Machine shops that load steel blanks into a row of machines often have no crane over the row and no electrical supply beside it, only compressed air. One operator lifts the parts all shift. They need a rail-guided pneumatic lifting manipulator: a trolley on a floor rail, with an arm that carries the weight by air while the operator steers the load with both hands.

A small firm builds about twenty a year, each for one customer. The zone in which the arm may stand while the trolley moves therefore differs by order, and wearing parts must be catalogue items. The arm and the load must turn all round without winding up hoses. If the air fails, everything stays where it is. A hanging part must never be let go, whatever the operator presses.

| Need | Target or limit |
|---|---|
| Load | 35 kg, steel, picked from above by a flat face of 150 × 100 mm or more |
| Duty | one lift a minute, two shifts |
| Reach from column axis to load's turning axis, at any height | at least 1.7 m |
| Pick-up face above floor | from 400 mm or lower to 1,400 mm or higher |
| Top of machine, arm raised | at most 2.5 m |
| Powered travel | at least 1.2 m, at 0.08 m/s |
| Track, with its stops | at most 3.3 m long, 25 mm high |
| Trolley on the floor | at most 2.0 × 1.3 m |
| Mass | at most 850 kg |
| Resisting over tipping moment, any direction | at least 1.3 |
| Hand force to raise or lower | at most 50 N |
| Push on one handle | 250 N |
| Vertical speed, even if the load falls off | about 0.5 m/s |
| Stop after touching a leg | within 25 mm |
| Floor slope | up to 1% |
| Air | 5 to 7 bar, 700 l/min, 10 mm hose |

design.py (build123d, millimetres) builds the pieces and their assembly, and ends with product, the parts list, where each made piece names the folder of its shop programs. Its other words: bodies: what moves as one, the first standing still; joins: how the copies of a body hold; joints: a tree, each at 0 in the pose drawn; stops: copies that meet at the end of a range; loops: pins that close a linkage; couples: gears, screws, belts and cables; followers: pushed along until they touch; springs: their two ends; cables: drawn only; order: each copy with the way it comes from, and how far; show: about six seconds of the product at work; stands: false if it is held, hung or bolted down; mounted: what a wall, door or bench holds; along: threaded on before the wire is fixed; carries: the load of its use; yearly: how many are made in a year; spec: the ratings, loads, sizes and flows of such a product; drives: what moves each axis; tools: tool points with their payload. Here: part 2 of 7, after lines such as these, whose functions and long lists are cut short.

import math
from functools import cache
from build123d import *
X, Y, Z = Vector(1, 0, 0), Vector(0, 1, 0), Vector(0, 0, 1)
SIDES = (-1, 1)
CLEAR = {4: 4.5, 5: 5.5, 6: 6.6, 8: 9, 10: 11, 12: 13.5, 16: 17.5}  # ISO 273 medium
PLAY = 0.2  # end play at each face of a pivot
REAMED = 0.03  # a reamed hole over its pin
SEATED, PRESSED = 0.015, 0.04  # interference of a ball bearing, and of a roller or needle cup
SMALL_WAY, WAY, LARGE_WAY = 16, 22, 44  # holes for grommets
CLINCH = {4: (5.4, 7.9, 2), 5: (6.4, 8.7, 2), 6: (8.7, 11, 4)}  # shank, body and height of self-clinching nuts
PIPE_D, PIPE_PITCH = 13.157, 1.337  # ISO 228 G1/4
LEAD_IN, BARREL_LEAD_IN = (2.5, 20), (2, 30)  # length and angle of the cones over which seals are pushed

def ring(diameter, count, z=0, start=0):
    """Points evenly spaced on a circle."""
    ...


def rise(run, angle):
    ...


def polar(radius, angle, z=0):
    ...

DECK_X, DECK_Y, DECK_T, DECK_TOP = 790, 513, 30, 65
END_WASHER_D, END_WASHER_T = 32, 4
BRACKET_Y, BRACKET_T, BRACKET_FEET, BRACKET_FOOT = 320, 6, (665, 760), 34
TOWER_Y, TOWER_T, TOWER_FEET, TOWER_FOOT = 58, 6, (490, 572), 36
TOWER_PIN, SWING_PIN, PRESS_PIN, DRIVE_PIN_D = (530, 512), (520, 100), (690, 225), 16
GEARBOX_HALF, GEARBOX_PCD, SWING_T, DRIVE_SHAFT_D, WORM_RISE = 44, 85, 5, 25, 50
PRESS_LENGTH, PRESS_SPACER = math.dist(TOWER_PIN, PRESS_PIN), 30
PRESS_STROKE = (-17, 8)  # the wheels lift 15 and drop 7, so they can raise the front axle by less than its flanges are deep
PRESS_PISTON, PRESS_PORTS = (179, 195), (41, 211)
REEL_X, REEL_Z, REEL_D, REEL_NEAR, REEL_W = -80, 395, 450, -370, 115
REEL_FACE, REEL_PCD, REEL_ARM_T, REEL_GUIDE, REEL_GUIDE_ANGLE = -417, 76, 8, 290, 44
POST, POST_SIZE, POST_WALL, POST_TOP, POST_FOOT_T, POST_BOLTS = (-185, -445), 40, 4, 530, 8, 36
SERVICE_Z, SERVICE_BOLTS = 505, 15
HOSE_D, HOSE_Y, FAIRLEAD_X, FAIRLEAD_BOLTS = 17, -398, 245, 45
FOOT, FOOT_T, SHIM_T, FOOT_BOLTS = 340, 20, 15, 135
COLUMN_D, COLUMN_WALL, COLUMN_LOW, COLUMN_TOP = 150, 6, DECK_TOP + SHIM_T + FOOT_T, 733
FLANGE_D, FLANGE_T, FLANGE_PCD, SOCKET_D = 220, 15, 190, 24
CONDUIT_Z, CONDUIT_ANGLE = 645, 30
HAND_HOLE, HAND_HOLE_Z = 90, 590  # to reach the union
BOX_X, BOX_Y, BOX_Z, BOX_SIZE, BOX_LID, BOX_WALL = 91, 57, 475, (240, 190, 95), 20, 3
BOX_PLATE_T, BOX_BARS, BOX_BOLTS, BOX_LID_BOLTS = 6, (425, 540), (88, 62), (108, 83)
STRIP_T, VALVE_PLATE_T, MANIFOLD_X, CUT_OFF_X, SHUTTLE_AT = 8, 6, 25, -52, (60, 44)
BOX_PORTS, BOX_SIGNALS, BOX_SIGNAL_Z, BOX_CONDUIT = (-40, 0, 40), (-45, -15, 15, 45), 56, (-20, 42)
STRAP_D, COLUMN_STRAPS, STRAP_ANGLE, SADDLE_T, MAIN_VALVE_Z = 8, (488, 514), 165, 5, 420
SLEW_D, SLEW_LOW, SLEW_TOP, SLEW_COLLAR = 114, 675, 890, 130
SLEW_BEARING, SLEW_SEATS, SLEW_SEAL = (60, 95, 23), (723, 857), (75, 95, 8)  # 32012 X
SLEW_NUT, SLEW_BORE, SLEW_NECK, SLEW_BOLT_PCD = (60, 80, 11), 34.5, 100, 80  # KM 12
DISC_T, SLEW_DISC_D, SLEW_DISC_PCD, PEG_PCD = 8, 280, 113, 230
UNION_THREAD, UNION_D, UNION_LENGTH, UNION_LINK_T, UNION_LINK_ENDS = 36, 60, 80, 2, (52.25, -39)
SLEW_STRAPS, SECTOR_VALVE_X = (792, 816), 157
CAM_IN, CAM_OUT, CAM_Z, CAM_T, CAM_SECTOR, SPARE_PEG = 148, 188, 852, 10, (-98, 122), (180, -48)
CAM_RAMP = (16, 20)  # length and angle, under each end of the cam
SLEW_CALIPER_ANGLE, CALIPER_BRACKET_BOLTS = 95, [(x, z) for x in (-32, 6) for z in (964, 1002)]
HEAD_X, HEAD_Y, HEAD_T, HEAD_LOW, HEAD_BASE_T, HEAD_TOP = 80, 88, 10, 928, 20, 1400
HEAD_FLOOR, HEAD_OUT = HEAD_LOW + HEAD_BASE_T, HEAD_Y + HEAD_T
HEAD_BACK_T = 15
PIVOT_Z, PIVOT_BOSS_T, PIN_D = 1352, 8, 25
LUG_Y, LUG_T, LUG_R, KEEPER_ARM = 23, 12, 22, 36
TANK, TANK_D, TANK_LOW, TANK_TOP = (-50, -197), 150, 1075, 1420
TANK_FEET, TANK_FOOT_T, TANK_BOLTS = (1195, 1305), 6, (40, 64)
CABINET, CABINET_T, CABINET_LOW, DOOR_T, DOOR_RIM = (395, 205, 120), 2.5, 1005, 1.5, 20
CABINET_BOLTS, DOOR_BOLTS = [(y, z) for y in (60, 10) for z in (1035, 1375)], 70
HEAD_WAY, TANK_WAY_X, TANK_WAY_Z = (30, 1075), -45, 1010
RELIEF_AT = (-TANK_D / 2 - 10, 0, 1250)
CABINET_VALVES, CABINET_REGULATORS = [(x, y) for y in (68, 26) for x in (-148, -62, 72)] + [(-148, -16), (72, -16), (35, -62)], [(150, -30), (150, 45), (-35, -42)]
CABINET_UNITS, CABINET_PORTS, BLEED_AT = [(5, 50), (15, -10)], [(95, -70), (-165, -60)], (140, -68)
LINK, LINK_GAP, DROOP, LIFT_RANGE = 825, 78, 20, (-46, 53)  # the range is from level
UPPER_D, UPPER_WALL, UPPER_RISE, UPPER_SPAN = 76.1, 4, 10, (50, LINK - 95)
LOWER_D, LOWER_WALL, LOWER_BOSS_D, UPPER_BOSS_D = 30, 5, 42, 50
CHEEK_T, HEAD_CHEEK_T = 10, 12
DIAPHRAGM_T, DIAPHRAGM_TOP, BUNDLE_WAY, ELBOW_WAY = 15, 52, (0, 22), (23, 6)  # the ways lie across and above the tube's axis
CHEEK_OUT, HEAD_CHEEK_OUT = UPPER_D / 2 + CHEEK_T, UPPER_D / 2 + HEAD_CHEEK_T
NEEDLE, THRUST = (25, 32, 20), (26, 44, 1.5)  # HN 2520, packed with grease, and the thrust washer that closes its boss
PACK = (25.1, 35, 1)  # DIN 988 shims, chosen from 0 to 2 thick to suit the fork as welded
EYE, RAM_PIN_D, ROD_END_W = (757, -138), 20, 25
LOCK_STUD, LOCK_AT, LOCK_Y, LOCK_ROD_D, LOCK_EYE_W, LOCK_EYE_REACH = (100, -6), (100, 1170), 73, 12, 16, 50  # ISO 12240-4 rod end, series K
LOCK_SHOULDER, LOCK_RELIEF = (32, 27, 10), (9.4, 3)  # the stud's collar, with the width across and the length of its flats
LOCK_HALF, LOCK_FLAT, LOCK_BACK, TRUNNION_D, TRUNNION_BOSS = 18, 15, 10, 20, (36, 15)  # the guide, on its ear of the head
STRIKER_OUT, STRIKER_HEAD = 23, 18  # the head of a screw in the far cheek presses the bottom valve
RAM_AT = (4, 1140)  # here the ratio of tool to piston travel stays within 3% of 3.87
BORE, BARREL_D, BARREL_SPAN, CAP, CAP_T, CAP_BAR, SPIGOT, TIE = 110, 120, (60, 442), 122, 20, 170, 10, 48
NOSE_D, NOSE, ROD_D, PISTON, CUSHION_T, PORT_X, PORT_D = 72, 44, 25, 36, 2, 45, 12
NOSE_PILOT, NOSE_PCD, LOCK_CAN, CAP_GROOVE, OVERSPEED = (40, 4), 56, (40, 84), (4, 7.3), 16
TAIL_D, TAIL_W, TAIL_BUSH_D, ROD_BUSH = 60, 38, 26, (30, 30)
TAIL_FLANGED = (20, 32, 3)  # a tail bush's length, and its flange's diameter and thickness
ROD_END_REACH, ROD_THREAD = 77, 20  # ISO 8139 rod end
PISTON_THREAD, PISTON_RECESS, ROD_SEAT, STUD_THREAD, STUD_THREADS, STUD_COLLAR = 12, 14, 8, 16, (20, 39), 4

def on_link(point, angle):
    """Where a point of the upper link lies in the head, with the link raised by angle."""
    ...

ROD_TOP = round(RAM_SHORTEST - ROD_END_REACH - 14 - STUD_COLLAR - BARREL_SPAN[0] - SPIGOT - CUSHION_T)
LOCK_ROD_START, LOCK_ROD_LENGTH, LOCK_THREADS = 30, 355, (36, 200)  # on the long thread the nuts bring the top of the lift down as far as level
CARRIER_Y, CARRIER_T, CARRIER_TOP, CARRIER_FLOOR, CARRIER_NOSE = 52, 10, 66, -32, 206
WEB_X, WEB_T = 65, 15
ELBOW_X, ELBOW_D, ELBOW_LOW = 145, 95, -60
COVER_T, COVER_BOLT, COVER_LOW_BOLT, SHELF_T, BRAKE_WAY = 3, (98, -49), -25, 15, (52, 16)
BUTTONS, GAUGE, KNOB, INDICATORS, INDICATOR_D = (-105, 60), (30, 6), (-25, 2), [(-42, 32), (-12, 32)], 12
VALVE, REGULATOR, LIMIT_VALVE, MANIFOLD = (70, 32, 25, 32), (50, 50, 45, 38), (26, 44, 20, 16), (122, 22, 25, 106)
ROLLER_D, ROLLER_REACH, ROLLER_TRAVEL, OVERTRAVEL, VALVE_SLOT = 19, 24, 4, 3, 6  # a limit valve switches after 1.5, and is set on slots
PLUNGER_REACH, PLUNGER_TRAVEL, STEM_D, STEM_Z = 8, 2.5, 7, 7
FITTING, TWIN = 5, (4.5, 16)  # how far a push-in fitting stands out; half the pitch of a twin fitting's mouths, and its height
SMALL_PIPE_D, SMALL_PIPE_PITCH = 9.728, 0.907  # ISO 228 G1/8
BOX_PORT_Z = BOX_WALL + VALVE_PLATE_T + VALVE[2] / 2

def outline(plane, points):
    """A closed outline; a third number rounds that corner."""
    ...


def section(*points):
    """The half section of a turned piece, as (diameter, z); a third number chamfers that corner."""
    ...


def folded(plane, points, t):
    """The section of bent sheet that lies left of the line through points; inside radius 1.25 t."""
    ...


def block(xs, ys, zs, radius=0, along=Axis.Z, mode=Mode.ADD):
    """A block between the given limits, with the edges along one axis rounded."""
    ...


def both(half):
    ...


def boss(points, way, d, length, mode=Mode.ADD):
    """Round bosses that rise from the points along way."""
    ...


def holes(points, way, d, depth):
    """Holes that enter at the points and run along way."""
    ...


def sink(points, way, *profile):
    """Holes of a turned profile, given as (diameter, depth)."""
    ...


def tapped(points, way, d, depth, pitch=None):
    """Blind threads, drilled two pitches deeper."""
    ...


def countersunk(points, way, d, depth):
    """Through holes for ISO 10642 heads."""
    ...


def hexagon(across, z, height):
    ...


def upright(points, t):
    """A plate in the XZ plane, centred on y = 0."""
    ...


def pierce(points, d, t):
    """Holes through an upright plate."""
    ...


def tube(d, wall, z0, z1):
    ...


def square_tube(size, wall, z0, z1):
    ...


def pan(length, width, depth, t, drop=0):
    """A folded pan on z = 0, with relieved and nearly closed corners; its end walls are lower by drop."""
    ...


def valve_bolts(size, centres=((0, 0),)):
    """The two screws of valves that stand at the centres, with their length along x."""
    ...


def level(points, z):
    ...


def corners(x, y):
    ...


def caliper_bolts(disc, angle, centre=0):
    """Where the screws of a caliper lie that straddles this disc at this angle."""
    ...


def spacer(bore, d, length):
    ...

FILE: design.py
def make_press_cylinder():
    """ISO 15552, bore 40, from its rear eye along z."""
    half, (low, high) = TOWER_Y - PRESS_SPACER - PLAY, map(sum, zip(PRESS_PISTON, PRESS_STROKE))
    with BuildPart() as barrel:
        boss([(0, -half, 0)], Y, 30, 2 * half)
        block(both(12), both(14), (0, 30))
        for z in (26, 196):
            block(both(27), both(27), (z, z + 30), 6)
        block(both(24), both(24), (56, 196), 9)
        boss([(0, 0, 226)], Z, 35, 20)
        boss([(27, 0, z) for z in PRESS_PORTS], X, 20, 6)
        holes([(33, 0, z) for z in PRESS_PORTS], -X, PIPE_D, 10)
        holes([(0, -half, 0)], Y, DRIVE_PIN_D + 0.1, 2 * half)
        holes([(0, 0, low)], Z, 40, high - low)
        holes([(0, 0, high)], Z, 16.06, 246 - high)
    return barrel.part


def make_press_rod():
    half = GEARBOX_HALF - PRESS_SPACER - PLAY
    with BuildPart() as rod:
        boss([(0, 0, PRESS_PISTON[0])], Z, 39.9, PRESS_PISTON[1] - PRESS_PISTON[0])
        boss([(0, 0, PRESS_PISTON[1])], Z, 16, PRESS_LENGTH - PRESS_PISTON[1] - 10)
        hexagon(22, PRESS_LENGTH - 48, 30)
        boss([(0, -half, PRESS_LENGTH)], Y, 32, 2 * half)
        holes([(0, -half, PRESS_LENGTH)], Y, DRIVE_PIN_D + 0.1, 2 * half)
    return rod.part


BANJO = 26  # its height


def make_press_banjo():
    """It takes a 6 mm tube on top and a 4 mm tube along x."""
    with BuildPart() as banjo:
        revolve(section((0, -8), (PIPE_D, -8, 1), (PIPE_D, 0), (18, 0), (18, BANJO - FITTING, 1), (11, BANJO - FITTING), (11, BANJO), (0, BANJO)), Axis.Z)
        hexagon(19, 0, 5)
        boss([(0, 0, 13)], X, 9, 14)
    return banjo.part


# Hose reel: z along its axle, from the face that it is bolted by
DRUM_NEAR, GUIDE_MID = REEL_NEAR - REEL_FACE, REEL_NEAR - REEL_FACE + REEL_W / 2
GUIDE_ROLLER_X, GUIDE_ROLLER_Y, GUIDE_ENDS = REEL_GUIDE + 7, 27, [(0, Z), (DRUM_NEAR + REEL_W, -Z)]
GUIDE_SCREWS = [(GUIDE_ROLLER_X, y) for y in both(GUIDE_ROLLER_Y)]


def make_reel_frame():
    """Axle, guide arm along x, and the four-roller guide."""
    far = DRUM_NEAR + REEL_W
    with BuildPart() as frame:
        extrude(outline(Plane.XY, [(-52, -52, 25), (52, -52, 25), (70, -38), (REEL_GUIDE + 28, -38, 12), (REEL_GUIDE + 28, 38, 12), (70, 38), (52, 52, 25), (-52, 52, 25)]), 12)
        for y in both(18):
            block((75, REEL_GUIDE - 35), (y - 6, y + 6), (-5, 0), 5)
        boss([(0, 0, 12)], Z, 60, DRUM_NEAR + 14 - 12 - PLAY)
        boss([(0, 0, 12)], Z, 25, far - 12)
        boss([(0, 0, far - 14 + PLAY)], Z, 40, 14)
        block((REEL_GUIDE - 4, REEL_GUIDE), both(38), (12, far), 8, Axis.X)
        block((REEL_GUIDE - 4, REEL_GUIDE), both(20), (DRUM_NEAR - 12, far - 20), 6, Axis.X, Mode.SUBTRACT)
        boss(level(GUIDE_SCREWS, 12), Z, 18, far - 12)
        boss([(GUIDE_ROLLER_X, -34, z) for z in (DRUM_NEAR - 22, far - 11)], Y, 16, 68)
        holes(ring(REEL_PCD, 4, start=45), Z, 8, 12)
        holes([(0, 0, 0)], Z, 16, 14)
        for z, way in GUIDE_ENDS:
            holes(level(GUIDE_SCREWS, z), way, 6, 10)
    return frame.part


def make_guide_plate():
    """One on each end of the guide's rollers, with their screws."""
    screws = [(0, y) for y in both(GUIDE_ROLLER_Y)]
    with BuildPart() as plate:
        extrude(outline(Plane.XY, [(-12, -38, 8), (16, -38, 8), (8, 0, 30), (16, 38, 8), (-12, 38, 8)]), 2)
        boss(level(screws, 2), Z, 10, 3)
        boss(level(screws, 0), -Z, 6, 8)
    return plate.part


def make_reel_drum():
    """Two dished flanges on the spring case."""
    near, far = DRUM_NEAR, DRUM_NEAR + REEL_W
    with BuildPart() as drum:
        revolve(section((25.1, near + 14), (240, near + 14), (262, near), (REEL_D, near, 1), (REEL_D, near + 5, 1), (280, near + 5), (280, far - 5), (REEL_D, far - 5, 1), (REEL_D, far, 1),
                        (262, far), (240, far - 14), (25.1, far - 14)), Axis.Z)
        holes(ring(195, 8, near + 14), Z, 30, 8)
        with PolarLocations(175, 8, 22.5):
            block(both(42), both(2), (near - 2, near))
    return drum.part


def make_hose_coil():
    """The turns of hose that lie on the drum."""
    turns, low, high, crest = 6, DRUM_NEAR + 5, DRUM_NEAR + REEL_W - 5, REEL_D / 2 - 24
    step = (high - low) / turns
    with BuildPart() as coil:
        with BuildSketch(Plane.XZ):
            Polygon((140, low), (crest, low), (crest, high), (140, high), align=None)
            with Locations(*[(crest, low + (k + 0.5) * step) for k in range(turns)]):
                Circle(HOSE_D / 2)
        revolve(axis=Axis.Z)
    return coil.part


def make_reel_swivel():
    with BuildPart() as swivel:
        boss([(0, 0, 0)], Z, 16, 12)
        hexagon(27, -16, 16)
        boss([(0, 0, -16)], -Z, 28, 28)
        boss([(0, 0, -31)], -X, 19, 28)
    return swivel.part


def make_swivel_collet():
    with BuildPart() as collet:
        boss([(-28, 0, -31)], -X, 18, 9)
        holes([(-28, 0, -31)], -X, 10.2, 9)
    return collet.part


def make_reel_post():
    with BuildPart() as post:
        square_tube(POST_SIZE, POST_WALL, DECK_TOP + POST_FOOT_T, POST_TOP)
        holes([(-POST_SIZE / 2, 0, SERVICE_Z + z) for z in both(SERVICE_BOLTS)], X, CLEAR[5], POST_SIZE)
    return post.part


def make_post_foot():
    with BuildPart() as foot:
        block(both(POST_BOLTS + 14), both(POST_BOLTS + 14), (0, POST_FOOT_T), 10)
        holes(level(corners(POST_BOLTS, POST_BOLTS), 0), Z, CLEAR[8], POST_FOOT_T)
        holes([(0, 0, 0)], Z, 12, POST_FOOT_T)  # vent
    return foot.part


REEL_BOLTS = [(x, y) for x, y, _ in ring(REEL_PCD, 4, start=45 - REEL_GUIDE_ANGLE)]


def make_reel_arm():
    root = POST[0] - REEL_X - POST_SIZE / 2
    with BuildPart() as arm:
        upright([(root, -62, 4), (-60, -54), (54, -54, 45), (54, 54, 45), (-60, 54), (root, 62, 4)], REEL_ARM_T)
        pierce(REEL_BOLTS, CLEAR[8], REEL_ARM_T)
        pierce([(0, 0)], 42, REEL_ARM_T)
        block((root + 48, -52), both(REEL_ARM_T), both(32), 8, Axis.Y, Mode.SUBTRACT)
    return arm.part


def make_fairlead():
    with BuildPart() as guide:
        block(both(14), both(FAIRLEAD_BOLTS + 12), (0, 6), 6)
        for side in SIDES:
            block(both(14), (side * 24, side * 29), (6, 95), 6, Axis.Y)
        boss([(0, -24, z) for z in (20, 82)], Y, 18, 48)
        holes([(0, y, 0) for y in both(FAIRLEAD_BOLTS)], Z, CLEAR[8], 6)
    return guide.part


# Column
def foot_plate(t):
    with BuildPart() as plate:
        block(both(FOOT / 2), both(FOOT / 2), (0, t), 25)
        holes(level(corners(FOOT_BOLTS, FOOT_BOLTS), 0), Z, CLEAR[16], t)
        holes([(0, 0, 0)], Z, 60, t)
    return plate.part


def make_column_shim():
    return foot_plate(SHIM_T)


def make_column_foot():
    return foot_plate(FOOT_T)


def make_column():
    with BuildPart() as column:
        tube(COLUMN_D, COLUMN_WALL, COLUMN_LOW, COLUMN_TOP)
        holes([polar(COLUMN_D / 2, CONDUIT_ANGLE, CONDUIT_Z)], -Vector(polar(1, CONDUIT_ANGLE)), WAY, 15)
        holes([(0, 0, HAND_HOLE_Z)], Y, HAND_HOLE, COLUMN_D)
    return column.part


def make_flange():
    """One is welded on the column, one round the slew housing."""
    with BuildPart() as flange:
        tube(FLANGE_D, (FLANGE_D - SLEW_D - 0.4) / 2, 0, FLANGE_T)
        holes(ring(FLANGE_PCD, 8), Z, CLEAR[10], FLANGE_T)
    return flange.part


def make_box_bar():
    with BuildPart() as bar:
        extrude(outline(Plane.XY, [(50, -30), (BOX_X - BOX_PLATE_T, -30), (BOX_X - BOX_PLATE_T, 100), (70, 100), (50, 50)]), STRIP_T / 2, both=True)
        holes([(0, 0, -STRIP_T / 2)], Z, COLUMN_D, STRIP_T)
    return bar.part


def make_box_plate():
    with BuildPart() as plate:
        block(both(BOX_SIZE[0] / 2 - 8), both(BOX_SIZE[1] / 2 - 4), (-BOX_PLATE_T, 0), 8)
        holes(level(corners(*BOX_BOLTS), 0), -Z, 5, BOX_PLATE_T)
    return plate.part


def make_valve_box():
    """On its back, with x upward."""
    x, y, z = BOX_SIZE[0] / 2, BOX_SIZE[1] / 2, BOX_SIZE[2] - BOX_LID
    with BuildPart() as box:
        block(both(x), both(y), (0, z), 10)
        block(both(x - BOX_WALL), both(y - BOX_WALL), (BOX_WALL, z), 7, mode=Mode.SUBTRACT)
        boss(level(corners(*BOX_LID_BOLTS), BOX_WALL), Z, 19, z - BOX_WALL)
        holes(level(corners(*BOX_LID_BOLTS), z), -Z, 4, 14)
        holes(level(corners(*BOX_BOLTS), 0), Z, CLEAR[5], BOX_WALL)
        holes([(x, *BOX_CONDUIT)], -X, 20, BOX_WALL)
        holes([(-x, across, BOX_PORT_Z) for across in BOX_PORTS], X, 13, BOX_WALL)
        holes([(-x, across, BOX_SIGNAL_Z) for across in BOX_SIGNALS], X, 7, BOX_WALL)
    return box.part


def make_valve_box_lid():
    x, y = BOX_SIZE[0] / 2, BOX_SIZE[1] / 2
    with BuildPart() as lid:
        block(both(x), both(y), (0, BOX_LID), 10)
        fillet(lid.edges().group_by(Axis.Z)[-1], 4)
        chamfer(lid.edges().group_by(Axis.Z)[0], 1)
        block(both(x - BOX_WALL), both(y - BOX_WALL), (0, BOX_LID - BOX_WALL), 7, mode=Mode.SUBTRACT)
        boss(level(corners(*BOX_LID_BOLTS), 0), Z, 19, BOX_LID - BOX_WALL)
        sink(level(corners(*BOX_LID_BOLTS), BOX_LID), -Z, (9, 0), (9, 5), (CLEAR[4], 5), (CLEAR[4], BOX_LID), (0, BOX_LID))
    return lid.part


def make_valve_plate():
    with BuildPart() as plate:
        block(both(BOX_BOLTS[0] + 9), both(BOX_BOLTS[1] + 10), (0, VALVE_PLATE_T), 5)
        holes(level(corners(*BOX_BOLTS), 0), Z, CLEAR[5], VALVE_PLATE_T)
        holes(level(valve_bolts(VALVE, [(CUT_OFF_X, 0)]) + [(MANIFOLD_X, y) for y in both(MANIFOLD[3] / 2)], 0), Z, 4, VALVE_PLATE_T)
        holes([(SHUTTLE_AT[0], SHUTTLE_AT[1] + y, 0) for y in both(VALVE[3] / 2)], Z, 4, VALVE_PLATE_T)
    return plate.part


def strap(pipe):
    """A light U-bolt round a pipe on the z axis; its legs point along x."""
    radius, leg = (pipe + STRAP_D) / 2, pipe / 2 + SADDLE_T + 11
    with BuildPart() as bolt:
        with BuildLine():
            Line((leg, radius), (0, radius))
            ThreePointArc((0, radius), (-radius, 0), (0, -radius))
            Line((0, -radius), (leg, -radius))
        with BuildSketch(Plane((leg, radius, 0), z_dir=X)):
            Circle(STRAP_D / 2)
        sweep()
    return bolt.part


def make_column_strap():
    return strap(COLUMN_D)


def make_slew_strap():
    return strap(SLEW_D)


def make_column_saddle():
    half = (COLUMN_D + STRAP_D) / 2
    with BuildPart() as saddle:
        upright([(-half - 14, COLUMN_STRAPS[1] + 14, 5), (-half - 14, 340, 5), (half + 14, 340, 5), (half + 14, COLUMN_STRAPS[1] + 14, 5)], SADDLE_T)
        pierce([(x, z) for x in both(half) for z in COLUMN_STRAPS], CLEAR[8], SADDLE_T)
        pierce(valve_bolts(REGULATOR, [(55, MAIN_VALVE_Z)]), 4, SADDLE_T)
    return saddle.part


def make_slew_saddle():
    half = (SLEW_D + STRAP_D) / 2
    with BuildPart() as saddle:
        upright([(-half - 14, SLEW_STRAPS[0] - 14, 4), (half + 14, SLEW_STRAPS[0] - 14, 4), (half + 14, SLEW_STRAPS[1] + 14, 4), (-half - 14, SLEW_STRAPS[1] + 14, 4)], SADDLE_T)
        pierce([(x, z) for x in both(half) for z in SLEW_STRAPS], CLEAR[8], SADDLE_T)
    return saddle.part


SECTOR_VALVE_Z = CAM_Z - ROLLER_REACH


def make_sector_arm():
    root, tip, low, high = SLEW_D / 2 + SADDLE_T, SECTOR_VALVE_X + 14, SLEW_STRAPS[0] - 10, SLEW_STRAPS[1] + 10
    with BuildPart() as arm:
        upright([(root, low), (135, low, 6), (135, 738, 4), (tip, 738, 4), (tip, high, 4), (root, high)], BRACKET_T)
        pierce(valve_bolts(LIMIT_VALVE, [(SECTOR_VALVE_X, SECTOR_VALVE_Z - LIMIT_VALVE[1] / 2)]), 4, BRACKET_T)
    return arm.part


# Slew
def make_slew_housing():
    seat, waist, (low, high) = SLEW_BEARING[1] - PRESSED, SLEW_BEARING[1] - 10, SLEW_SEATS
    with BuildPart() as housing:
        revolve(section((seat, SLEW_LOW, 1), (SLEW_D, SLEW_LOW, 1), (SLEW_D, SLEW_TOP - 16), (SLEW_COLLAR, SLEW_TOP - 16, 1), (SLEW_COLLAR, SLEW_TOP, 1), (seat, SLEW_TOP, 1),
                        (seat, high), (waist, high), (waist, low), (seat, low)), Axis.Z)
        tapped(ring(SLEW_DISC_PCD, 6, SLEW_TOP), -Z, 6, 12)
        tapped([(UNION_LINK_ENDS[0], 0, SLEW_LOW)], Z, 5, 12)
    return housing.part


SLEW_NUT_TOP = SLEW_SEATS[0] - SLEW_BEARING[2]
SPINDLE_LOW = SLEW_NUT_TOP - SLEW_NUT[2] - 5


def make_slew_spindle():
    d, shoulder, neck = SLEW_BEARING[0], SLEW_SEATS[1] + SLEW_BEARING[2], SLEW_TOP + DISC_T + 3
    with BuildPart() as spindle:
        revolve(section((UNION_THREAD, SPINDLE_LOW), (d, SPINDLE_LOW, 1.5), (d, shoulder), (SLEW_SEAL[0], shoulder, 1), (SLEW_SEAL[0], neck), (SLEW_NECK, neck, 1), (SLEW_NECK, HEAD_LOW, 1), (50, HEAD_LOW),
                        (50, HEAD_LOW + 10, 1), (SLEW_BORE, HEAD_LOW + 10), (SLEW_BORE, SPINDLE_LOW + 20), (UNION_THREAD, SPINDLE_LOW + 20)), Axis.Z)
        tapped(ring(SLEW_BOLT_PCD, 8, HEAD_LOW, 22.5), -Z, 10, 18)
    return spindle.part


def make_slew_disc():
    with BuildPart() as disc:
        tube(SLEW_DISC_D, (SLEW_DISC_D - 84) / 2, 0, DISC_T)
        countersunk(ring(SLEW_DISC_PCD, 6, DISC_T), -Z, 6, DISC_T)
        holes(ring(FLANGE_PCD, 8), Z, SOCKET_D, DISC_T)  # the flange's bolts and their socket go through these
        holes(ring(PEG_PCD, 12, start=7.5), Z, CLEAR[10], DISC_T)  # for stop pegs, where a site needs them
    return disc.part


ROTOR_THREAD, UNION_FITTING = 15, 8
ROTOR_PORTS = {"air": (-7, 0, 10), "forward": (5.5, 9.5, 4), "back": (5.5, -9.5, 4)}  # x, y and tube
UNION_PORTS = {"air": (*polar(23, 150)[:2], 8), **{name: (*polar(24, angle)[:2], 4) for name, angle in (("forward", 70), ("back", -40))}}


def make_union_body():
    """It hangs on its rotor; a lug takes the link that keeps it from turning."""
    with BuildPart() as body:
        revolve(section((30.06, 7), (UNION_D, 7, 1), (UNION_D, -UNION_LENGTH, 1), (30.06, -UNION_LENGTH), (30.06, -50.1), (40.2, -50.1), (40.2, -39.9), (30.06, -39.9)), Axis.Z)
        block((UNION_LINK_ENDS[1] - 6, -UNION_D / 2 + 3), both(6), (0, 7), 3)
        holes([(UNION_LINK_ENDS[1], 0, 0)], Z, 5, 7)
        for x, y, d in UNION_PORTS.values():
            boss([(x, y, 2 - UNION_LENGTH)], -Z, d + 5, UNION_FITTING + 2)
    return body.part


def make_union_rotor():
    """Its tubes are plugged in on the bench and fed up the spindle; it is tightened by the hexagon below the body."""
    seat = SPINDLE_LOW - SLEW_LOW
    with BuildPart() as rotor:
        revolve(section((0, -UNION_LENGTH - 1), (30, -UNION_LENGTH - 1), (30, -50), (40, -50), (40, -40), (30, -40), (30, seat - 1.8), (44, seat - 1.8), (44, seat), (UNION_THREAD, seat),
                        (UNION_THREAD, seat + ROTOR_THREAD, 1), (0, seat + ROTOR_THREAD)), Axis.Z)
        hexagon(24, -UNION_LENGTH - 25, 24)
        for x, y, d in ROTOR_PORTS.values():
            boss([(x, y, seat + ROTOR_THREAD)], Z, d + 5, UNION_FITTING)
    return rotor.part


def make_union_link():
    """A springy half ring from the housing to the union's lug: it takes the seals' drag, and lets the union float."""
    outer, inner = UNION_LINK_ENDS
    with BuildPart() as link:
        with BuildSketch():
            SlotArc(CenterArc((0, 0), -inner, 0, -180), 12)
            with Locations(((outer - inner) / 2, 0)):
                SlotCenterToCenter(outer + inner, 14)
            Circle(SLEW_D / 2, mode=Mode.INTERSECT)
        extrude(amount=-UNION_LINK_T)
        holes([(x, 0, 0) for x in UNION_LINK_ENDS], -Z, CLEAR[5], UNION_LINK_T)
    return link.part


# Head
def make_head_base():
    with BuildPart() as base:
        block(both(HEAD_X), both(HEAD_OUT), (HEAD_LOW, HEAD_FLOOR), 2)
        holes([(0, 0, HEAD_LOW)], Z, 50.4, HEAD_BASE_T)
        holes(ring(SLEW_BOLT_PCD, 8, HEAD_LOW, 22.5), Z, CLEAR[10], HEAD_BASE_T)
    return base.part


def make_head_near_side():
    x, z = LOCK_AT
    with BuildPart() as side:
        upright([(-HEAD_X, HEAD_FLOOR), (HEAD_X, HEAD_FLOOR), (HEAD_X, z - 38), (x + 23, z - 20, 14), (x + 23, z + 20, 14), (HEAD_X, z + 38), (HEAD_X, HEAD_TOP, 3), (-HEAD_X, HEAD_TOP, 3)], HEAD_T)
        block((-55, 36), both(HEAD_T), (1030, 1125), 6, Axis.Y, Mode.SUBTRACT)
        pierce([(0, PIVOT_Z)], PIN_D + REAMED, HEAD_T)
        pierce([LOCK_AT], TRUNNION_D + REAMED, HEAD_T)
        pierce(CALIPER_BRACKET_BOLTS, 8, HEAD_T)
    return side.part


INNER_PINS = [(0, PIVOT_Z - LINK_GAP), RAM_AT]
KEEPER_BOLTS = [(x - KEEPER_ARM, z) for x, z in INNER_PINS]
# The bottom valve's plunger lies along the striker's path, and is pressed home at the foot of the lift.
STRIKER_LOW = Vector(*on_link(LOCK_STUD, LIFT_RANGE[0]))
STRIKER_WAY = Z.cross(STRIKER_LOW - Y * PIVOT_Z).normalized()
BOTTOM_AT = STRIKER_LOW - STRIKER_WAY * (STRIKER_HEAD / 2 + PLUNGER_REACH + PLUNGER_TRAVEL - ROLLER_TRAVEL + LIMIT_VALVE[1] / 2)
BOTTOM_BOLTS = [tuple(BOTTOM_AT + Z.cross(STRIKER_WAY) * across)[:2] for across in both(LIMIT_VALVE[3] / 2)]


def make_head_far_side():
    with BuildPart() as side:
        upright([(-HEAD_X, HEAD_FLOOR), (HEAD_X, HEAD_FLOOR), (HEAD_X, HEAD_TOP, 3), (-HEAD_X, HEAD_TOP, 3)], HEAD_T)
        pierce([(0, PIVOT_Z)], PIN_D + REAMED, HEAD_T)
        pierce(INNER_PINS, 36, HEAD_T)  # the inner pins and their keepers' screws go in here
        pierce(KEEPER_BOLTS, 14, HEAD_T)
        pierce([(x, z) for x in TANK_BOLTS for z in TANK_FEET], 8, HEAD_T)
        pierce(BOTTOM_BOLTS, CLEAR[4], HEAD_T)
        pierce([(TANK_WAY_X, TANK_WAY_Z)], WAY, HEAD_T)
    return side.part


def make_head_back():
    """It carries the thrust of the lower link and the cylinder from the lugs across to the sides."""
    with BuildPart() as back:
        upright([(-HEAD_Y, HEAD_FLOOR), (HEAD_Y, HEAD_FLOOR), (HEAD_Y, HEAD_TOP), (-HEAD_Y, HEAD_TOP)], HEAD_BACK_T)
        pierce(CABINET_BOLTS, CLEAR[6], HEAD_BACK_T)
        pierce([HEAD_WAY], LARGE_WAY, HEAD_BACK_T)
    return back.part


def make_pivot_boss():
    with BuildPart() as part:
        tube(52, (52 - PIN_D - REAMED) / 2, 0, PIVOT_BOSS_T)
    return part.part


def make_trunnion_boss():
    d, length = TRUNNION_BOSS
    with BuildPart() as part:
        tube(d, (d - TRUNNION_D - REAMED) / 2, 0, length)
    return part.part


def make_head_lug():
    """One plate carries the pins of the lower link and of the cylinder, and ribs the head's back."""
    (x, tail), link, root = RAM_AT, PIVOT_Z - LINK_GAP, HEAD_BACK_T - HEAD_X
    with BuildPart() as lug:
        upright([(root, tail - 32), (x, tail - LUG_R), (x, tail + LUG_R), (-28, tail + 45, 15), (-28, link - 52, 15), (0, link - LUG_R), (0, link + LUG_R), (root, link + 42)], LUG_T)
        boss([(x, -LUG_T / 2, tail), (0, -LUG_T / 2, link)], Y, 2 * LUG_R, LUG_T)
        pierce([(0, link)], PIN_D + REAMED, LUG_T)
        pierce([RAM_AT], RAM_PIN_D + REAMED, LUG_T)
        pierce(KEEPER_BOLTS, 6, LUG_T)
    return lug.part


def make_keeper():
    """Screwed to one end of an inner pin and to its lug, it holds the pin without drawing the fork together."""
    with BuildPart() as keeper:
        boss([(0, 0, 0)], Z, END_WASHER_D, END_WASHER_T)
        block((-KEEPER_ARM - 9, 0), both(9), (0, END_WASHER_T), 6)
        holes([(0, 0, 0)], Z, CLEAR[10], END_WASHER_T)
        holes([(-KEEPER_ARM, 0, 0)], Z, CLEAR[6], END_WASHER_T)
    return keeper.part


def make_cam_hanger():
    low = CAM_Z + CAM_T
    with BuildPart() as hanger:
        upright([(HEAD_OUT, 975), (150, 975, 6), (150, low), (170, low), (170, 1000, 8), (HEAD_OUT, 1000)], CAM_T)
    return hanger.part


def make_cam_ring():
    """It holds the sector valve open while the arm stands where travel is safe."""
    with BuildPart() as cam:
        with BuildSketch():
            with BuildLine():
                for radius in (CAM_IN, CAM_OUT):
                    CenterArc((0, 0), radius, CAM_SECTOR[0], CAM_SECTOR[1] - CAM_SECTOR[0])
                for angle in CAM_SECTOR:
                    Line(polar(CAM_IN, angle), polar(CAM_OUT, angle))
            make_face()
        extrude(amount=CAM_T, dir=Z)
        for angle, side in zip(CAM_SECTOR, SIDES):
            across = Plane(polar(CAM_IN - 10, angle), polar(1, angle + 90), polar(1, angle))
            extrude(outline(across, [(0, 0), (-side * CAM_RAMP[0], 0), (0, rise(*CAM_RAMP))]), CAM_OUT - CAM_IN + 20, dir=polar(1, angle), mode=Mode.SUBTRACT)
        holes([polar(*SPARE_PEG)], Z, 10, CAM_T)
    return cam.part


def make_caliper_bracket():
    xs = (CALIPER_BRACKET_BOLTS[0][0] - 14, CALIPER_BRACKET_BOLTS[-1][0] + 14)
    with BuildPart() as bracket:
        extrude(folded(Plane.YZ.offset(xs[0]), [(HEAD_OUT, CALIPER_BRACKET_BOLTS[-1][1] + 14), (HEAD_OUT, HEAD_LOW), (SLEW_DISC_D / 2 + 28, HEAD_LOW)], BRACKET_T), xs[1] - xs[0])
        holes([(x, HEAD_OUT, z) for x, z in CALIPER_BRACKET_BOLTS], Y, CLEAR[8], BRACKET_T)
        holes(level(caliper_bolts(SLEW_DISC_D, SLEW_CALIPER_ANGLE), HEAD_LOW), Z, CLEAR[8], BRACKET_T)
    return bracket.part


def make_tank():
    radius, dome = TANK_D / 2, 42
    with BuildPart() as tank:
        for wall, mode in ((0, Mode.ADD), (2.5, Mode.SUBTRACT)):
            revolve(outline(Plane.XZ, [(0, TANK_LOW + wall), (radius - wall, TANK_LOW + wall, dome - wall), (radius - wall, TANK_TOP - wall, dome - wall), (0, TANK_TOP - wall)]), Axis.Z, mode=mode)
        boss([(0, 0, TANK_TOP)], Z, 22, 16)
        boss([(0, 0, TANK_LOW)], -Z, 22, 14)
        face = -HEAD_OUT - TANK[1]
        for z in TANK_FEET:  # they reach out beside the tank, where a driver gets at their screws
            block((-14, TANK_BOLTS[1] - TANK[0] + 12), (face - TANK_FOOT_T, face), (z - 14, z + 14), 4, Axis.Y)
            boss([(0, face, z)], -Y, 24, face - radius + 2)
            holes([(x - TANK[0], face, z) for x in TANK_BOLTS], -Y, CLEAR[8], TANK_FOOT_T)
        boss([RELIEF_AT], X, 22, 12)
        holes([RELIEF_AT], X, PIPE_D, 14)
    return tank.part


def make_safety_valve():
    with BuildPart() as valve:
        revolve(section((0, -9), (PIPE_D, -9, 1), (PIPE_D, 0), (18, 0), (18, 34, 2), (6, 34), (6, 42, 1), (0, 42)), Axis.Z)
        hexagon(19, 0, 8)
    return valve.part


CABINET_MID = CABINET_LOW + CABINET[0] / 2
UNIT_BOLTS = [(x + up, y) for x, y in CABINET_UNITS for up in both(SERVICE_BOLTS)]


def make_cabinet():
    """On its floor, which is the wall toward +y of the head; x is upward and -y toward the head."""
    length, width, depth = CABINET
    with BuildPart() as cabinet:
        pan(length, width, depth, CABINET_T, 2)
        holes(level(UNIT_BOLTS, 0), Z, CLEAR[5], CABINET_T)
        holes(level(CABINET_PORTS, 0), Z, SMALL_WAY, CABINET_T)
        holes([(*BLEED_AT, 0)], Z, INDICATOR_D + 0.3, CABINET_T)
        holes([(z - CABINET_MID, -width / 2, HEAD_OUT - y) for y, z in CABINET_BOLTS], Y, CLINCH[6][0], CABINET_T)
        holes([(HEAD_WAY[1] - CABINET_MID, -width / 2, HEAD_OUT - HEAD_WAY[0])], Y, LARGE_WAY, CABINET_T)
        holes([(-length / 2, y, depth - 12) for y in both(DOOR_BOLTS)], X, CLINCH[4][0], length)
    return cabinet.part


def make_cabinet_plate():
    """The valves are screwed to it."""
    with BuildPart() as plate:
        block(both(CABINET[0] / 2 - 10), both(CABINET[1] / 2 - 12), (0, VALVE_PLATE_T), 5)
        holes(level(valve_bolts(VALVE, CABINET_VALVES) + valve_bolts(REGULATOR, CABINET_REGULATORS), 0), Z, 4, VALVE_PLATE_T)
        holes(level(UNIT_BOLTS, 0), Z, CLEAR[5], VALVE_PLATE_T)
        holes(level([*CABINET_PORTS, BLEED_AT], 0), Z, SMALL_WAY + 12, VALVE_PLATE_T)
    return plate.part

def make_cabinet_door():
    length, width = CABINET[0] + 2 * DOOR_T, CABINET[1] - 1
    with BuildPart() as door:
        extrude(folded(Plane.XZ, [(-length / 2, DOOR_RIM + 4), (-length / 2, 0), (length / 2, 0), (length / 2, DOOR_RIM + 4)], DOOR_T), width / 2, both=True)
        holes([(-length / 2, y, DOOR_T + 12) for y in both(DOOR_BOLTS)], X, CLEAR[4], length)
    return door.part


# Parallelogram: x along the link from its pivot in the head
def make_upper_tube():
    with BuildPart() as part:
        tube(UPPER_D, UPPER_WALL, *UPPER_SPAN)
    return part.part


def make_diaphragm():
    """Welded all round each end of the upper tube and to both cheeks, it keeps the tube round and leads the forearm's 890 N m of twist into its whole wall."""
    with BuildPart() as plate:
        block(both(UPPER_D / 2), (-UPPER_D / 2, DIAPHRAGM_TOP - UPPER_RISE), both(DIAPHRAGM_T / 2))
        holes([(*BUNDLE_WAY, -DIAPHRAGM_T / 2)], Z, WAY, DIAPHRAGM_T)
        holes([(*ELBOW_WAY, -DIAPHRAGM_T / 2)], Z, SMALL_WAY, DIAPHRAGM_T)
    return plate.part


def make_head_cheek():
    with BuildPart() as cheek:
        upright([(0, -38), (60, -26), (165, -26, 8), (200, UPPER_RISE - 6, 5), (200, UPPER_RISE + 14, 8), (60, UPPER_RISE + 24), (0, 38)], HEAD_CHEEK_T)
        boss([(0, -HEAD_CHEEK_T / 2, 0)], Y, 76, HEAD_CHEEK_T)
        pierce([(0, 0)], UPPER_BOSS_D + 0.4, HEAD_CHEEK_T)
        pierce([LOCK_STUD], LOCK_ROD_D, HEAD_CHEEK_T)
    return cheek.part


def make_elbow_cheek():
    """About the outer pivot; its lug reaches round the lower link to the cylinder's eye, and its tail tapers so that the welds run out on the tube."""
    x, z = EYE[0] - LINK, EYE[1]
    with BuildPart() as cheek:
        upright([(0, 32), (-60, DIAPHRAGM_TOP, 40), (-115, DIAPHRAGM_TOP, 60), (-215, UPPER_RISE + 12, 8), (-215, UPPER_RISE - 12, 8), (-140, -26, 12), (-132, -100, 40),
                 (x - 22, z - 16), (x + 21, z + 17), (-86, -66, 25), (-86, -26, 10), (-30, -26), (0, -32)], CHEEK_T)
        boss([(0, -CHEEK_T / 2, 0)], Y, 64, CHEEK_T)
        boss([(x, -CHEEK_T / 2, z)], Y, 55, CHEEK_T)
        pierce([(0, 0)], UPPER_BOSS_D + 0.4, CHEEK_T)
        pierce([(x, z)], RAM_PIN_D + REAMED, CHEEK_T)
        pierce([(-108, -58)], 9, CHEEK_T)
    return cheek.part


def boss_half(fork):
    """Half the length of a boss between thrust washers and shims in a fork of this half width."""
    return fork - PACK[2] - THRUST[2] - PLAY


def link_boss(d, fork):
    half, seat = boss_half(fork), NEEDLE[1] - PRESSED
    with BuildPart() as part:
        revolve(section((seat, -half, 0.5), (d, -half, 1), (d, half, 1), (seat, half, 0.5)), Axis.Z)
        if half > NEEDLE[2] + 5:
            tube(NEEDLE[1], 2, NEEDLE[2] - half, half - NEEDLE[2])
    return part.part


def make_head_boss():
    return link_boss(UPPER_BOSS_D, HEAD_Y)


def make_elbow_boss():
    return link_boss(UPPER_BOSS_D, CARRIER_Y)


def make_lower_boss():
    return link_boss(LOWER_BOSS_D, LUG_Y)


def make_lower_tube():
    with BuildPart() as part:
        boss([(14, 0, 0)], X, LOWER_D, LINK - 28)
        holes([(14, 0, 0)], X, LOWER_D - 2 * LOWER_WALL, LINK - 28)
        holes([(x, 0, -LOWER_D) for x in (0, LINK)], Z, LOWER_BOSS_D, 2 * LOWER_D)
    return part.part


def pin(d, half):
    """A hardened and ground pin, tapped in each end."""
    with BuildPart() as part:
        revolve(section((0, -half), (d, -half, 1), (d, half, 1), (0, half)), Axis.Z)
        for side in SIDES:
            tapped([(0, 0, side * half)], -side * Z, 10, 19)
    return part.part


def make_main_pin():
    """Longer than its fork: the end washers seat on the pin, and shims fill the rest."""
    return pin(PIN_D, HEAD_OUT + PIVOT_BOSS_T + PACK[2])


def make_carrier_pin():
    return pin(PIN_D, CARRIER_Y + CARRIER_T + PACK[2])


def make_lower_pin():
    return pin(PIN_D, LUG_Y + LUG_T + PACK[2])


def make_tail_pin():
    return pin(RAM_PIN_D, LUG_Y + LUG_T)


def make_eye_pin():
    return pin(RAM_PIN_D, math.floor(CHEEK_OUT))


def make_eye_spacer():
    return spacer(RAM_PIN_D + 0.25, 28, round((UPPER_D - ROD_END_W) / 2 - PLAY, 1))


# Lift cylinder
def cap_plate(z, tie, ports):
    """Adds the square flange of a cap, and drills it for the tie rods and its ports."""
    block(both(CAP / 2), both(CAP / 2), (z, z + CAP_T), CAP / 2 - TIE)
    holes(level(corners(TIE, TIE), z), Z, tie, CAP_T)
    holes([(x, 0, z - SPIGOT) for x in ports], Z, PORT_D, CAP_T + 2 * SPIGOT)


def make_rear_cap():
    face, d, (low, high) = BARREL_SPAN[0], BORE - 0.1, CAP_GROOVE
    with BuildPart() as cap:
        revolve(section((0, -LUG_R), (TAIL_D, -LUG_R, 3), (TAIL_D, face - CAP_T), (0, face - CAP_T)), Axis.Z)
        for side in SIDES:
            block(both(TAIL_D), (side * TAIL_W / 2, side * TAIL_D), (-LUG_R, LUG_R + 6), mode=Mode.SUBTRACT)
        revolve(section((0, face), (d, face), (d, face + low), (BORE - 4, face + low), (BORE - 4, face + high), (d, face + high), (d, face + SPIGOT, 1), (0, face + SPIGOT)), Axis.Z)
        cap_plate(face - CAP_T, 10, both(PORT_X))
        holes([(0, -TAIL_W / 2, 0)], Y, TAIL_BUSH_D, TAIL_W)
    return cap.part


NOSE_SEAT = BARREL_SPAN[1] + CAP_T
NOSE_BOLTS, VENT_AT = ring(NOSE_PCD, 4, start=45), (-10, CAP / 2, BARREL_SPAN[1] + CAP_T / 2)


def make_front_cap():
    """Its pilot centres the rod lock."""
    face, (pilot, height) = BARREL_SPAN[1], NOSE_PILOT
    with BuildPart() as cap:
        revolve(section((0, face - SPIGOT), (BORE - 0.1, face - SPIGOT, 1), (BORE - 0.1, NOSE_SEAT), (pilot - 0.05, NOSE_SEAT), (pilot - 0.05, NOSE_SEAT + height, 0.5), (0, NOSE_SEAT + height)), Axis.Z)
        cap_plate(face, CLEAR[10], [PORT_X])
        sink([(0, 0, face - SPIGOT)], Z, (ROD_BUSH[0] + 1, 0), (ROD_BUSH[0], 0.5), ROD_BUSH, (0, ROD_BUSH[1]))
        holes([(0, 0, face)], Z, ROD_D + 1, CAP_T + height)
        tapped(level(NOSE_BOLTS, NOSE_SEAT), -Z, 6, 16)
        tapped([VENT_AT], -Y, 5, 10)
    return cap.part


def make_rod_lock():
    """The cylinder's nose: springs clamp the piston rod in it unless air is in the can. 5 kN there is at least 1260 N at the tool, where arm and load weigh 1110."""
    with BuildPart() as lock:
        revolve(section((NOSE_PILOT[0], 0, 0.5), (NOSE_D, 0), (NOSE_D, NOSE, 5), (ROD_D + 10, NOSE), (ROD_D + 10, NOSE - 7), (ROD_D + 0.3, NOSE - 7), (ROD_D + 0.3, NOSE_PILOT[1] + 0.5), (NOSE_PILOT[0], NOSE_PILOT[1] + 0.5)), Axis.Z)
        boss([(0, -NOSE_D / 2 + 7, NOSE / 2)], -Y, LOCK_CAN[0], LOCK_CAN[1] - NOSE_D / 2 + 7)
        boss([(0, 12 - LOCK_CAN[1], NOSE / 2)], X, 9, LOCK_CAN[0] / 2 + FITTING)
        sink(level(NOSE_BOLTS, NOSE), -Z, (11, 0), (11, 7), (CLEAR[6], 7), (CLEAR[6], NOSE), (0, NOSE))
    return lock.part


VENT_IN, VENT_OUT, VENT_MOUTH = (-22, 12, 14), (31, 0, 14), (-42, 0, 14)


def make_quick_exhaust():
    """It vents the rod lock on the spot. Its stud points along -z; its outlet and its silencer lie along x."""
    with BuildPart() as valve:
        boss([(0, 0, -8)], Z, 5, 8)
        hexagon(10, 0, 8)
        boss([VENT_MOUTH], X, 14, VENT_OUT[0] - FITTING - VENT_MOUTH[0])
        boss([VENT_OUT], -X, 9, FITTING)
        boss([VENT_IN], -Y, 9, VENT_IN[1])
        holes([VENT_MOUTH], X, SMALL_PIPE_D, 9)
    return valve.part


def make_lock_silencer():
    with BuildPart() as silencer:
        revolve(section((0, -6), (SMALL_PIPE_D, -6, 1), (SMALL_PIPE_D, 0), (13, 0), (13, 6), (20, 6, 1.5), (20, 52, 2), (0, 52)), Axis.Z)
    return silencer.part


def make_barrel():
    (low, high), mouth = BARREL_SPAN, BORE + 2 * rise(*BARREL_LEAD_IN)
    with BuildPart() as barrel:
        revolve(section((mouth, low), (BARREL_D, low), (BARREL_D, high), (mouth, high), (BORE, high - BARREL_LEAD_IN[0]), (BORE, low + BARREL_LEAD_IN[0])), Axis.Z)
    return barrel.part


TIE_SPAN, TIE_THREAD = (BARREL_SPAN[0] - CAP_T, BARREL_SPAN[1] + CAP_T + 12), 24


def make_tie_rod():
    with BuildPart() as rod:
        revolve(section((0, TIE_SPAN[0]), (10, TIE_SPAN[0], 1), (10, TIE_SPAN[1], 1), (0, TIE_SPAN[1])), Axis.Z)
    return rod.part


SEAL_GROOVE, BAND_GROOVE = (BORE - 10, 5, 11), (BORE - 3, 19, 31)  # root diameter, from, to


def make_piston():
    d = BORE - 0.6
    grooves = [point for root, low, high in (SEAL_GROOVE, BAND_GROOVE) for point in ((d, low), (root, low), (root, high), (d, high))]
    with BuildPart() as piston:
        revolve(section((44, 0, 1), (d, 0, 1), *grooves, (d, PISTON, 1), (ROD_D + REAMED, PISTON, 0.5), (ROD_D + REAMED, PISTON - ROD_SEAT), (CLEAR[PISTON_THREAD], PISTON - ROD_SEAT),
                        (CLEAR[PISTON_THREAD], PISTON_RECESS), (44, PISTON_RECESS)), Axis.Z)
    return piston.part


def make_piston_seal():
    root, low, high = SEAL_GROOVE
    with BuildPart() as seal:
        revolve(section((root, low + 0.3), (root + 2.5, low + 0.3), (root + 5, low + 3), (BORE - 2, low + 0.3), (BORE + 0.8, low + 0.3), (BORE - 1, high), (root, high)), Axis.Z)
    return seal.part


def make_cushion():
    """The piston lands on it; the slit lets air reach the whole face."""
    with BuildPart() as cushion:
        tube(76, 14, 0, CUSHION_T)
        block((0, 40), both(4), (0, CUSHION_T), mode=Mode.SUBTRACT)
    return cushion.part


def make_guide_band():
    root, low, high = BAND_GROOVE
    with BuildPart() as band:
        tube(BORE - 0.08, (BORE - 0.08 - root) / 2, low + 0.1, high - 0.1)
        block((0, BORE), both(1.5), (low, high), mode=Mode.SUBTRACT)
    return band.part


def make_piston_rod():
    low = PISTON - ROD_SEAT
    with BuildPart() as rod:
        boss([(0, 0, low)], Z, ROD_D, ROD_TOP - low)
        tapped([(0, 0, low)], Z, PISTON_THREAD, 28)
        tapped([(0, 0, ROD_TOP)], -Z, STUD_THREAD, 28)
    return rod.part


def make_rod_stud():
    """Its collar leads the rod through bush and wiper."""
    low, high = -STUD_THREADS[0] - 3.5, STUD_COLLAR + STUD_THREADS[1] + 3
    with BuildPart() as stud:
        revolve(section((0, low), (STUD_THREAD, low, 1.5), (STUD_THREAD, -3.5), (STUD_THREAD - 3, -3.5), (STUD_THREAD - 3, 0), (ROD_D, 0), (ROD_D, STUD_COLLAR, 2), (ROD_THREAD, STUD_COLLAR), (ROD_THREAD, high, 1), (0, high)), Axis.Z)
    return stud.part


def make_rod_bush():
    """A stock size. The rod is finished to f7 over its chrome, about 0.03 under its nominal size; the bore is drawn wider by as much, to show the play."""
    return spacer(ROD_D + 0.08, ROD_BUSH[0] + 0.04, ROD_BUSH[1])


def make_tail_bush():
    """A stock size, one from each side; its flange lies on the face of the cylinder's tail."""
    bore, d, (length, flange, t) = RAM_PIN_D + 0.05, TAIL_BUSH_D + 0.04, TAIL_FLANGED
    with BuildPart() as bush:
        revolve(section((bore, t - length), (d, t - length, 0.5), (d, 0), (flange, 0), (flange, t, 0.5), (bore, t)), Axis.Z)
    return bush.part


def rod_end(bore, width, head, reach, thread, depth):
    """A spherical rod end about its ball, with the shank toward -z."""
    with BuildPart() as end:
        boss([(0, -0.36 * width, 0)], Y, head, 0.72 * width)
        boss([(0, -width / 2, 0)], Y, 1.4 * bore, width)
        revolve(section((0, -reach), (1.4 * thread, -reach), (1.4 * thread, -0.6 * head), (0.7 * width, -0.4 * head), (0, -0.4 * head)), Axis.Z)
        hexagon(1.5 * thread, -reach, 0.5 * thread)
        holes([(0, -width / 2, 0)], Y, bore + 0.05, width)
        holes([(0, 0, -reach)], Z, thread, depth)
    return end.part


def make_rod_end():
    return rod_end(RAM_PIN_D, ROD_END_W, 50, ROD_END_REACH, ROD_THREAD, 33)


def make_overspeed_valve():
    with BuildPart() as valve:
        revolve(section((0, -10), (PORT_D, -10, 1), (PORT_D, 0), (0, 0)), Axis.Z)
        hexagon(19, 0, OVERSPEED)
        holes([(0, 0, OVERSPEED)], -Z, PORT_D, 12)
    return valve.part


def port_valve(*ports):
    """A banjo valve for a port of the lift cylinder; its own ports are (height, tube, direction)."""
    with BuildPart() as valve:
        revolve(section((0, -10), (PORT_D, -10, 1), (PORT_D, 0), (20, 0), (20, 30, 2), (0, 30)), Axis.Z)
        hexagon(19, 30, 6)
        for z, d, way in ports:
            boss([(0, 0, z)], way, d + 5, 16)
    return valve.part


BLOCKING_PORTS, SET_DOWN_PORTS = {"in": (9, 10, Y), "pilot": (23, 4, Y)}, {"in": (9, 4, Y), "out": (21, 4, Y), "sense": (9, 4, -Y)}


def make_blocking_valve():
    return port_valve(*BLOCKING_PORTS.values())


def make_set_down_valve():
    return port_valve(*SET_DOWN_PORTS.values())


def make_breather():
    with BuildPart() as breather:
        revolve(section((0, -8), (PORT_D, -8, 1), (PORT_D, 0), (13, 0), (13, 5), (10, 18, 1), (0, 18)), Axis.Z)
        hexagon(14, 0, 5)
    return breather.part


# The rod whose nuts can lower the top of the lift: z down the rod from its eye. It only pulls, and never carries the arm's weight:
# set to level, it takes 2.8 kN if the load tears off, and 7.8 kN with 7 bar under the empty arm.
def make_lock_rod():
    with BuildPart() as rod:
        revolve(section((0, 0), (LOCK_ROD_D, 0, 1), (LOCK_ROD_D, LOCK_ROD_LENGTH, 1), (0, LOCK_ROD_LENGTH)), Axis.Z)
    return rod.part


def make_lock_eye():
    return rod_end(LOCK_ROD_D, LOCK_EYE_W, 32, LOCK_EYE_REACH, LOCK_ROD_D, 22)


LOCK_PIN = [round(LOCK_Y - HEAD_CHEEK_OUT + y, 2) for y in both(LOCK_EYE_W / 2 + PLAY)]


def make_lock_stud():
    """It is screwed into the near cheek until its collar seats; the rod's eye sits on its pin."""
    d, (collar, across, length), (neck, relief), (face, tip) = LOCK_ROD_D, LOCK_SHOULDER, LOCK_RELIEF, LOCK_PIN
    with BuildPart() as stud:
        revolve(section((0, -HEAD_CHEEK_T), (d, -HEAD_CHEEK_T, 1), (d, -relief), (neck, -relief), (neck, 0), (collar, 0, 0.5), (collar, face, 1), (d, face), (d, tip, 0.5), (0, tip)), Axis.Z)
        for side in SIDES:
            block(both(collar), (side * across / 2, side * collar), (face - length, face), mode=Mode.SUBTRACT)
        tapped([(0, 0, tip)], -Z, 6, 12)
    return stud.part


GUIDE_FACE, TRUNNION_END = HEAD_Y - LOCK_Y - PLAY, HEAD_OUT + TRUNNION_BOSS[1] + PLAY


def make_lock_guide():
    """It swivels on its trunnion, along z; the rod slides through it along x, and the nuts land on its flat."""
    end = TRUNNION_END - LOCK_Y
    with BuildPart() as guide:
        revolve(section((0, -LOCK_BACK), (2 * LOCK_HALF, -LOCK_BACK, 1), (2 * LOCK_HALF, GUIDE_FACE, 1), (TRUNNION_D - REAMED, GUIDE_FACE), (TRUNNION_D - REAMED, end, 0.5), (0, end)), Axis.Z)
        block((LOCK_FLAT, LOCK_HALF), both(LOCK_HALF), (-LOCK_BACK, GUIDE_FACE), mode=Mode.SUBTRACT)
        holes([(-LOCK_HALF, 0, 0)], X, LOCK_ROD_D + 0.1, 2 * LOCK_HALF)
        tapped([(0, 0, end)], -Z, 10, 19)
    return guide.part


# Elbow carrier
def make_carrier_side():
    with BuildPart() as side:
        upright([(-30, 25, 30), (-24, -128, 22), (20, -122, 20), (86, -96, 8), (86, -72, 6), (110, -60, 8), (110, -38, 8), (86, -26, 6), (86, 24, 10), (190, 24, 5), (190, CARRIER_TOP), (-16, CARRIER_TOP, 6)], CARRIER_T)
        extrude(outline(Plane.XZ, [(-48, -108, 17), (56, -66, 10), (40, 6, 9)]) & outline(Plane.XZ, [(-17, -96, 16), (80, -96), (80, 20), (-17, 20)]), CARRIER_T, both=True, mode=Mode.SUBTRACT)
        pierce([(0, 0)], PIN_D + REAMED, CARRIER_T)
        pierce([(0, -LINK_GAP)], END_WASHER_D + 3, CARRIER_T)  # the lower pin goes in here
        pierce([COVER_BOLT], 6, CARRIER_T)
        pierce([BRAKE_WAY], SMALL_WAY, CARRIER_T)
    return side.part


def make_carrier_web():
    with BuildPart() as web:
        upright([(-CARRIER_Y, -LINK_GAP - LUG_R - 1), (CARRIER_Y, -LINK_GAP - LUG_R - 1), (CARRIER_Y, CARRIER_TOP - CARRIER_T), (-CARRIER_Y, CARRIER_TOP - CARRIER_T)], WEB_T)
        block((8, 42), both(WEB_T), (6, 44), 10, Axis.Y, Mode.SUBTRACT)
    return web.part


def make_carrier_lug():
    """About the lower pin; its root rises to the carrier's floor and beyond."""
    with BuildPart() as lug:
        upright([(0, -LUG_R), (WEB_X, -LUG_R), (WEB_X, LINK_GAP - 4), (-LUG_R * 0.6, LUG_R * 0.8)], LUG_T)
        boss([(0, -LUG_T / 2, 0)], Y, 2 * LUG_R, LUG_T)
        pierce([(0, 0)], PIN_D + REAMED, LUG_T)
    return lug.part


def carrier_plate(start):
    extrude(outline(Plane.XY, [(start, -CARRIER_Y), (CARRIER_NOSE, -CARRIER_Y, 14), (CARRIER_NOSE, CARRIER_Y, 14), (start, CARRIER_Y)]), -CARRIER_T)


def make_carrier_top():
    """It reaches back between the pads, and takes the blow on the elbow's posts."""
    with BuildPart() as top:
        carrier_plate(35)
        holes([(ELBOW_X, 0, 0)], -Z, ELBOW_D - 7.6, CARRIER_T)
        holes([(CARRIER_NOSE, 0, -CARRIER_T / 2)], -X, 5, CARRIER_NOSE - ELBOW_X)
    return top.part
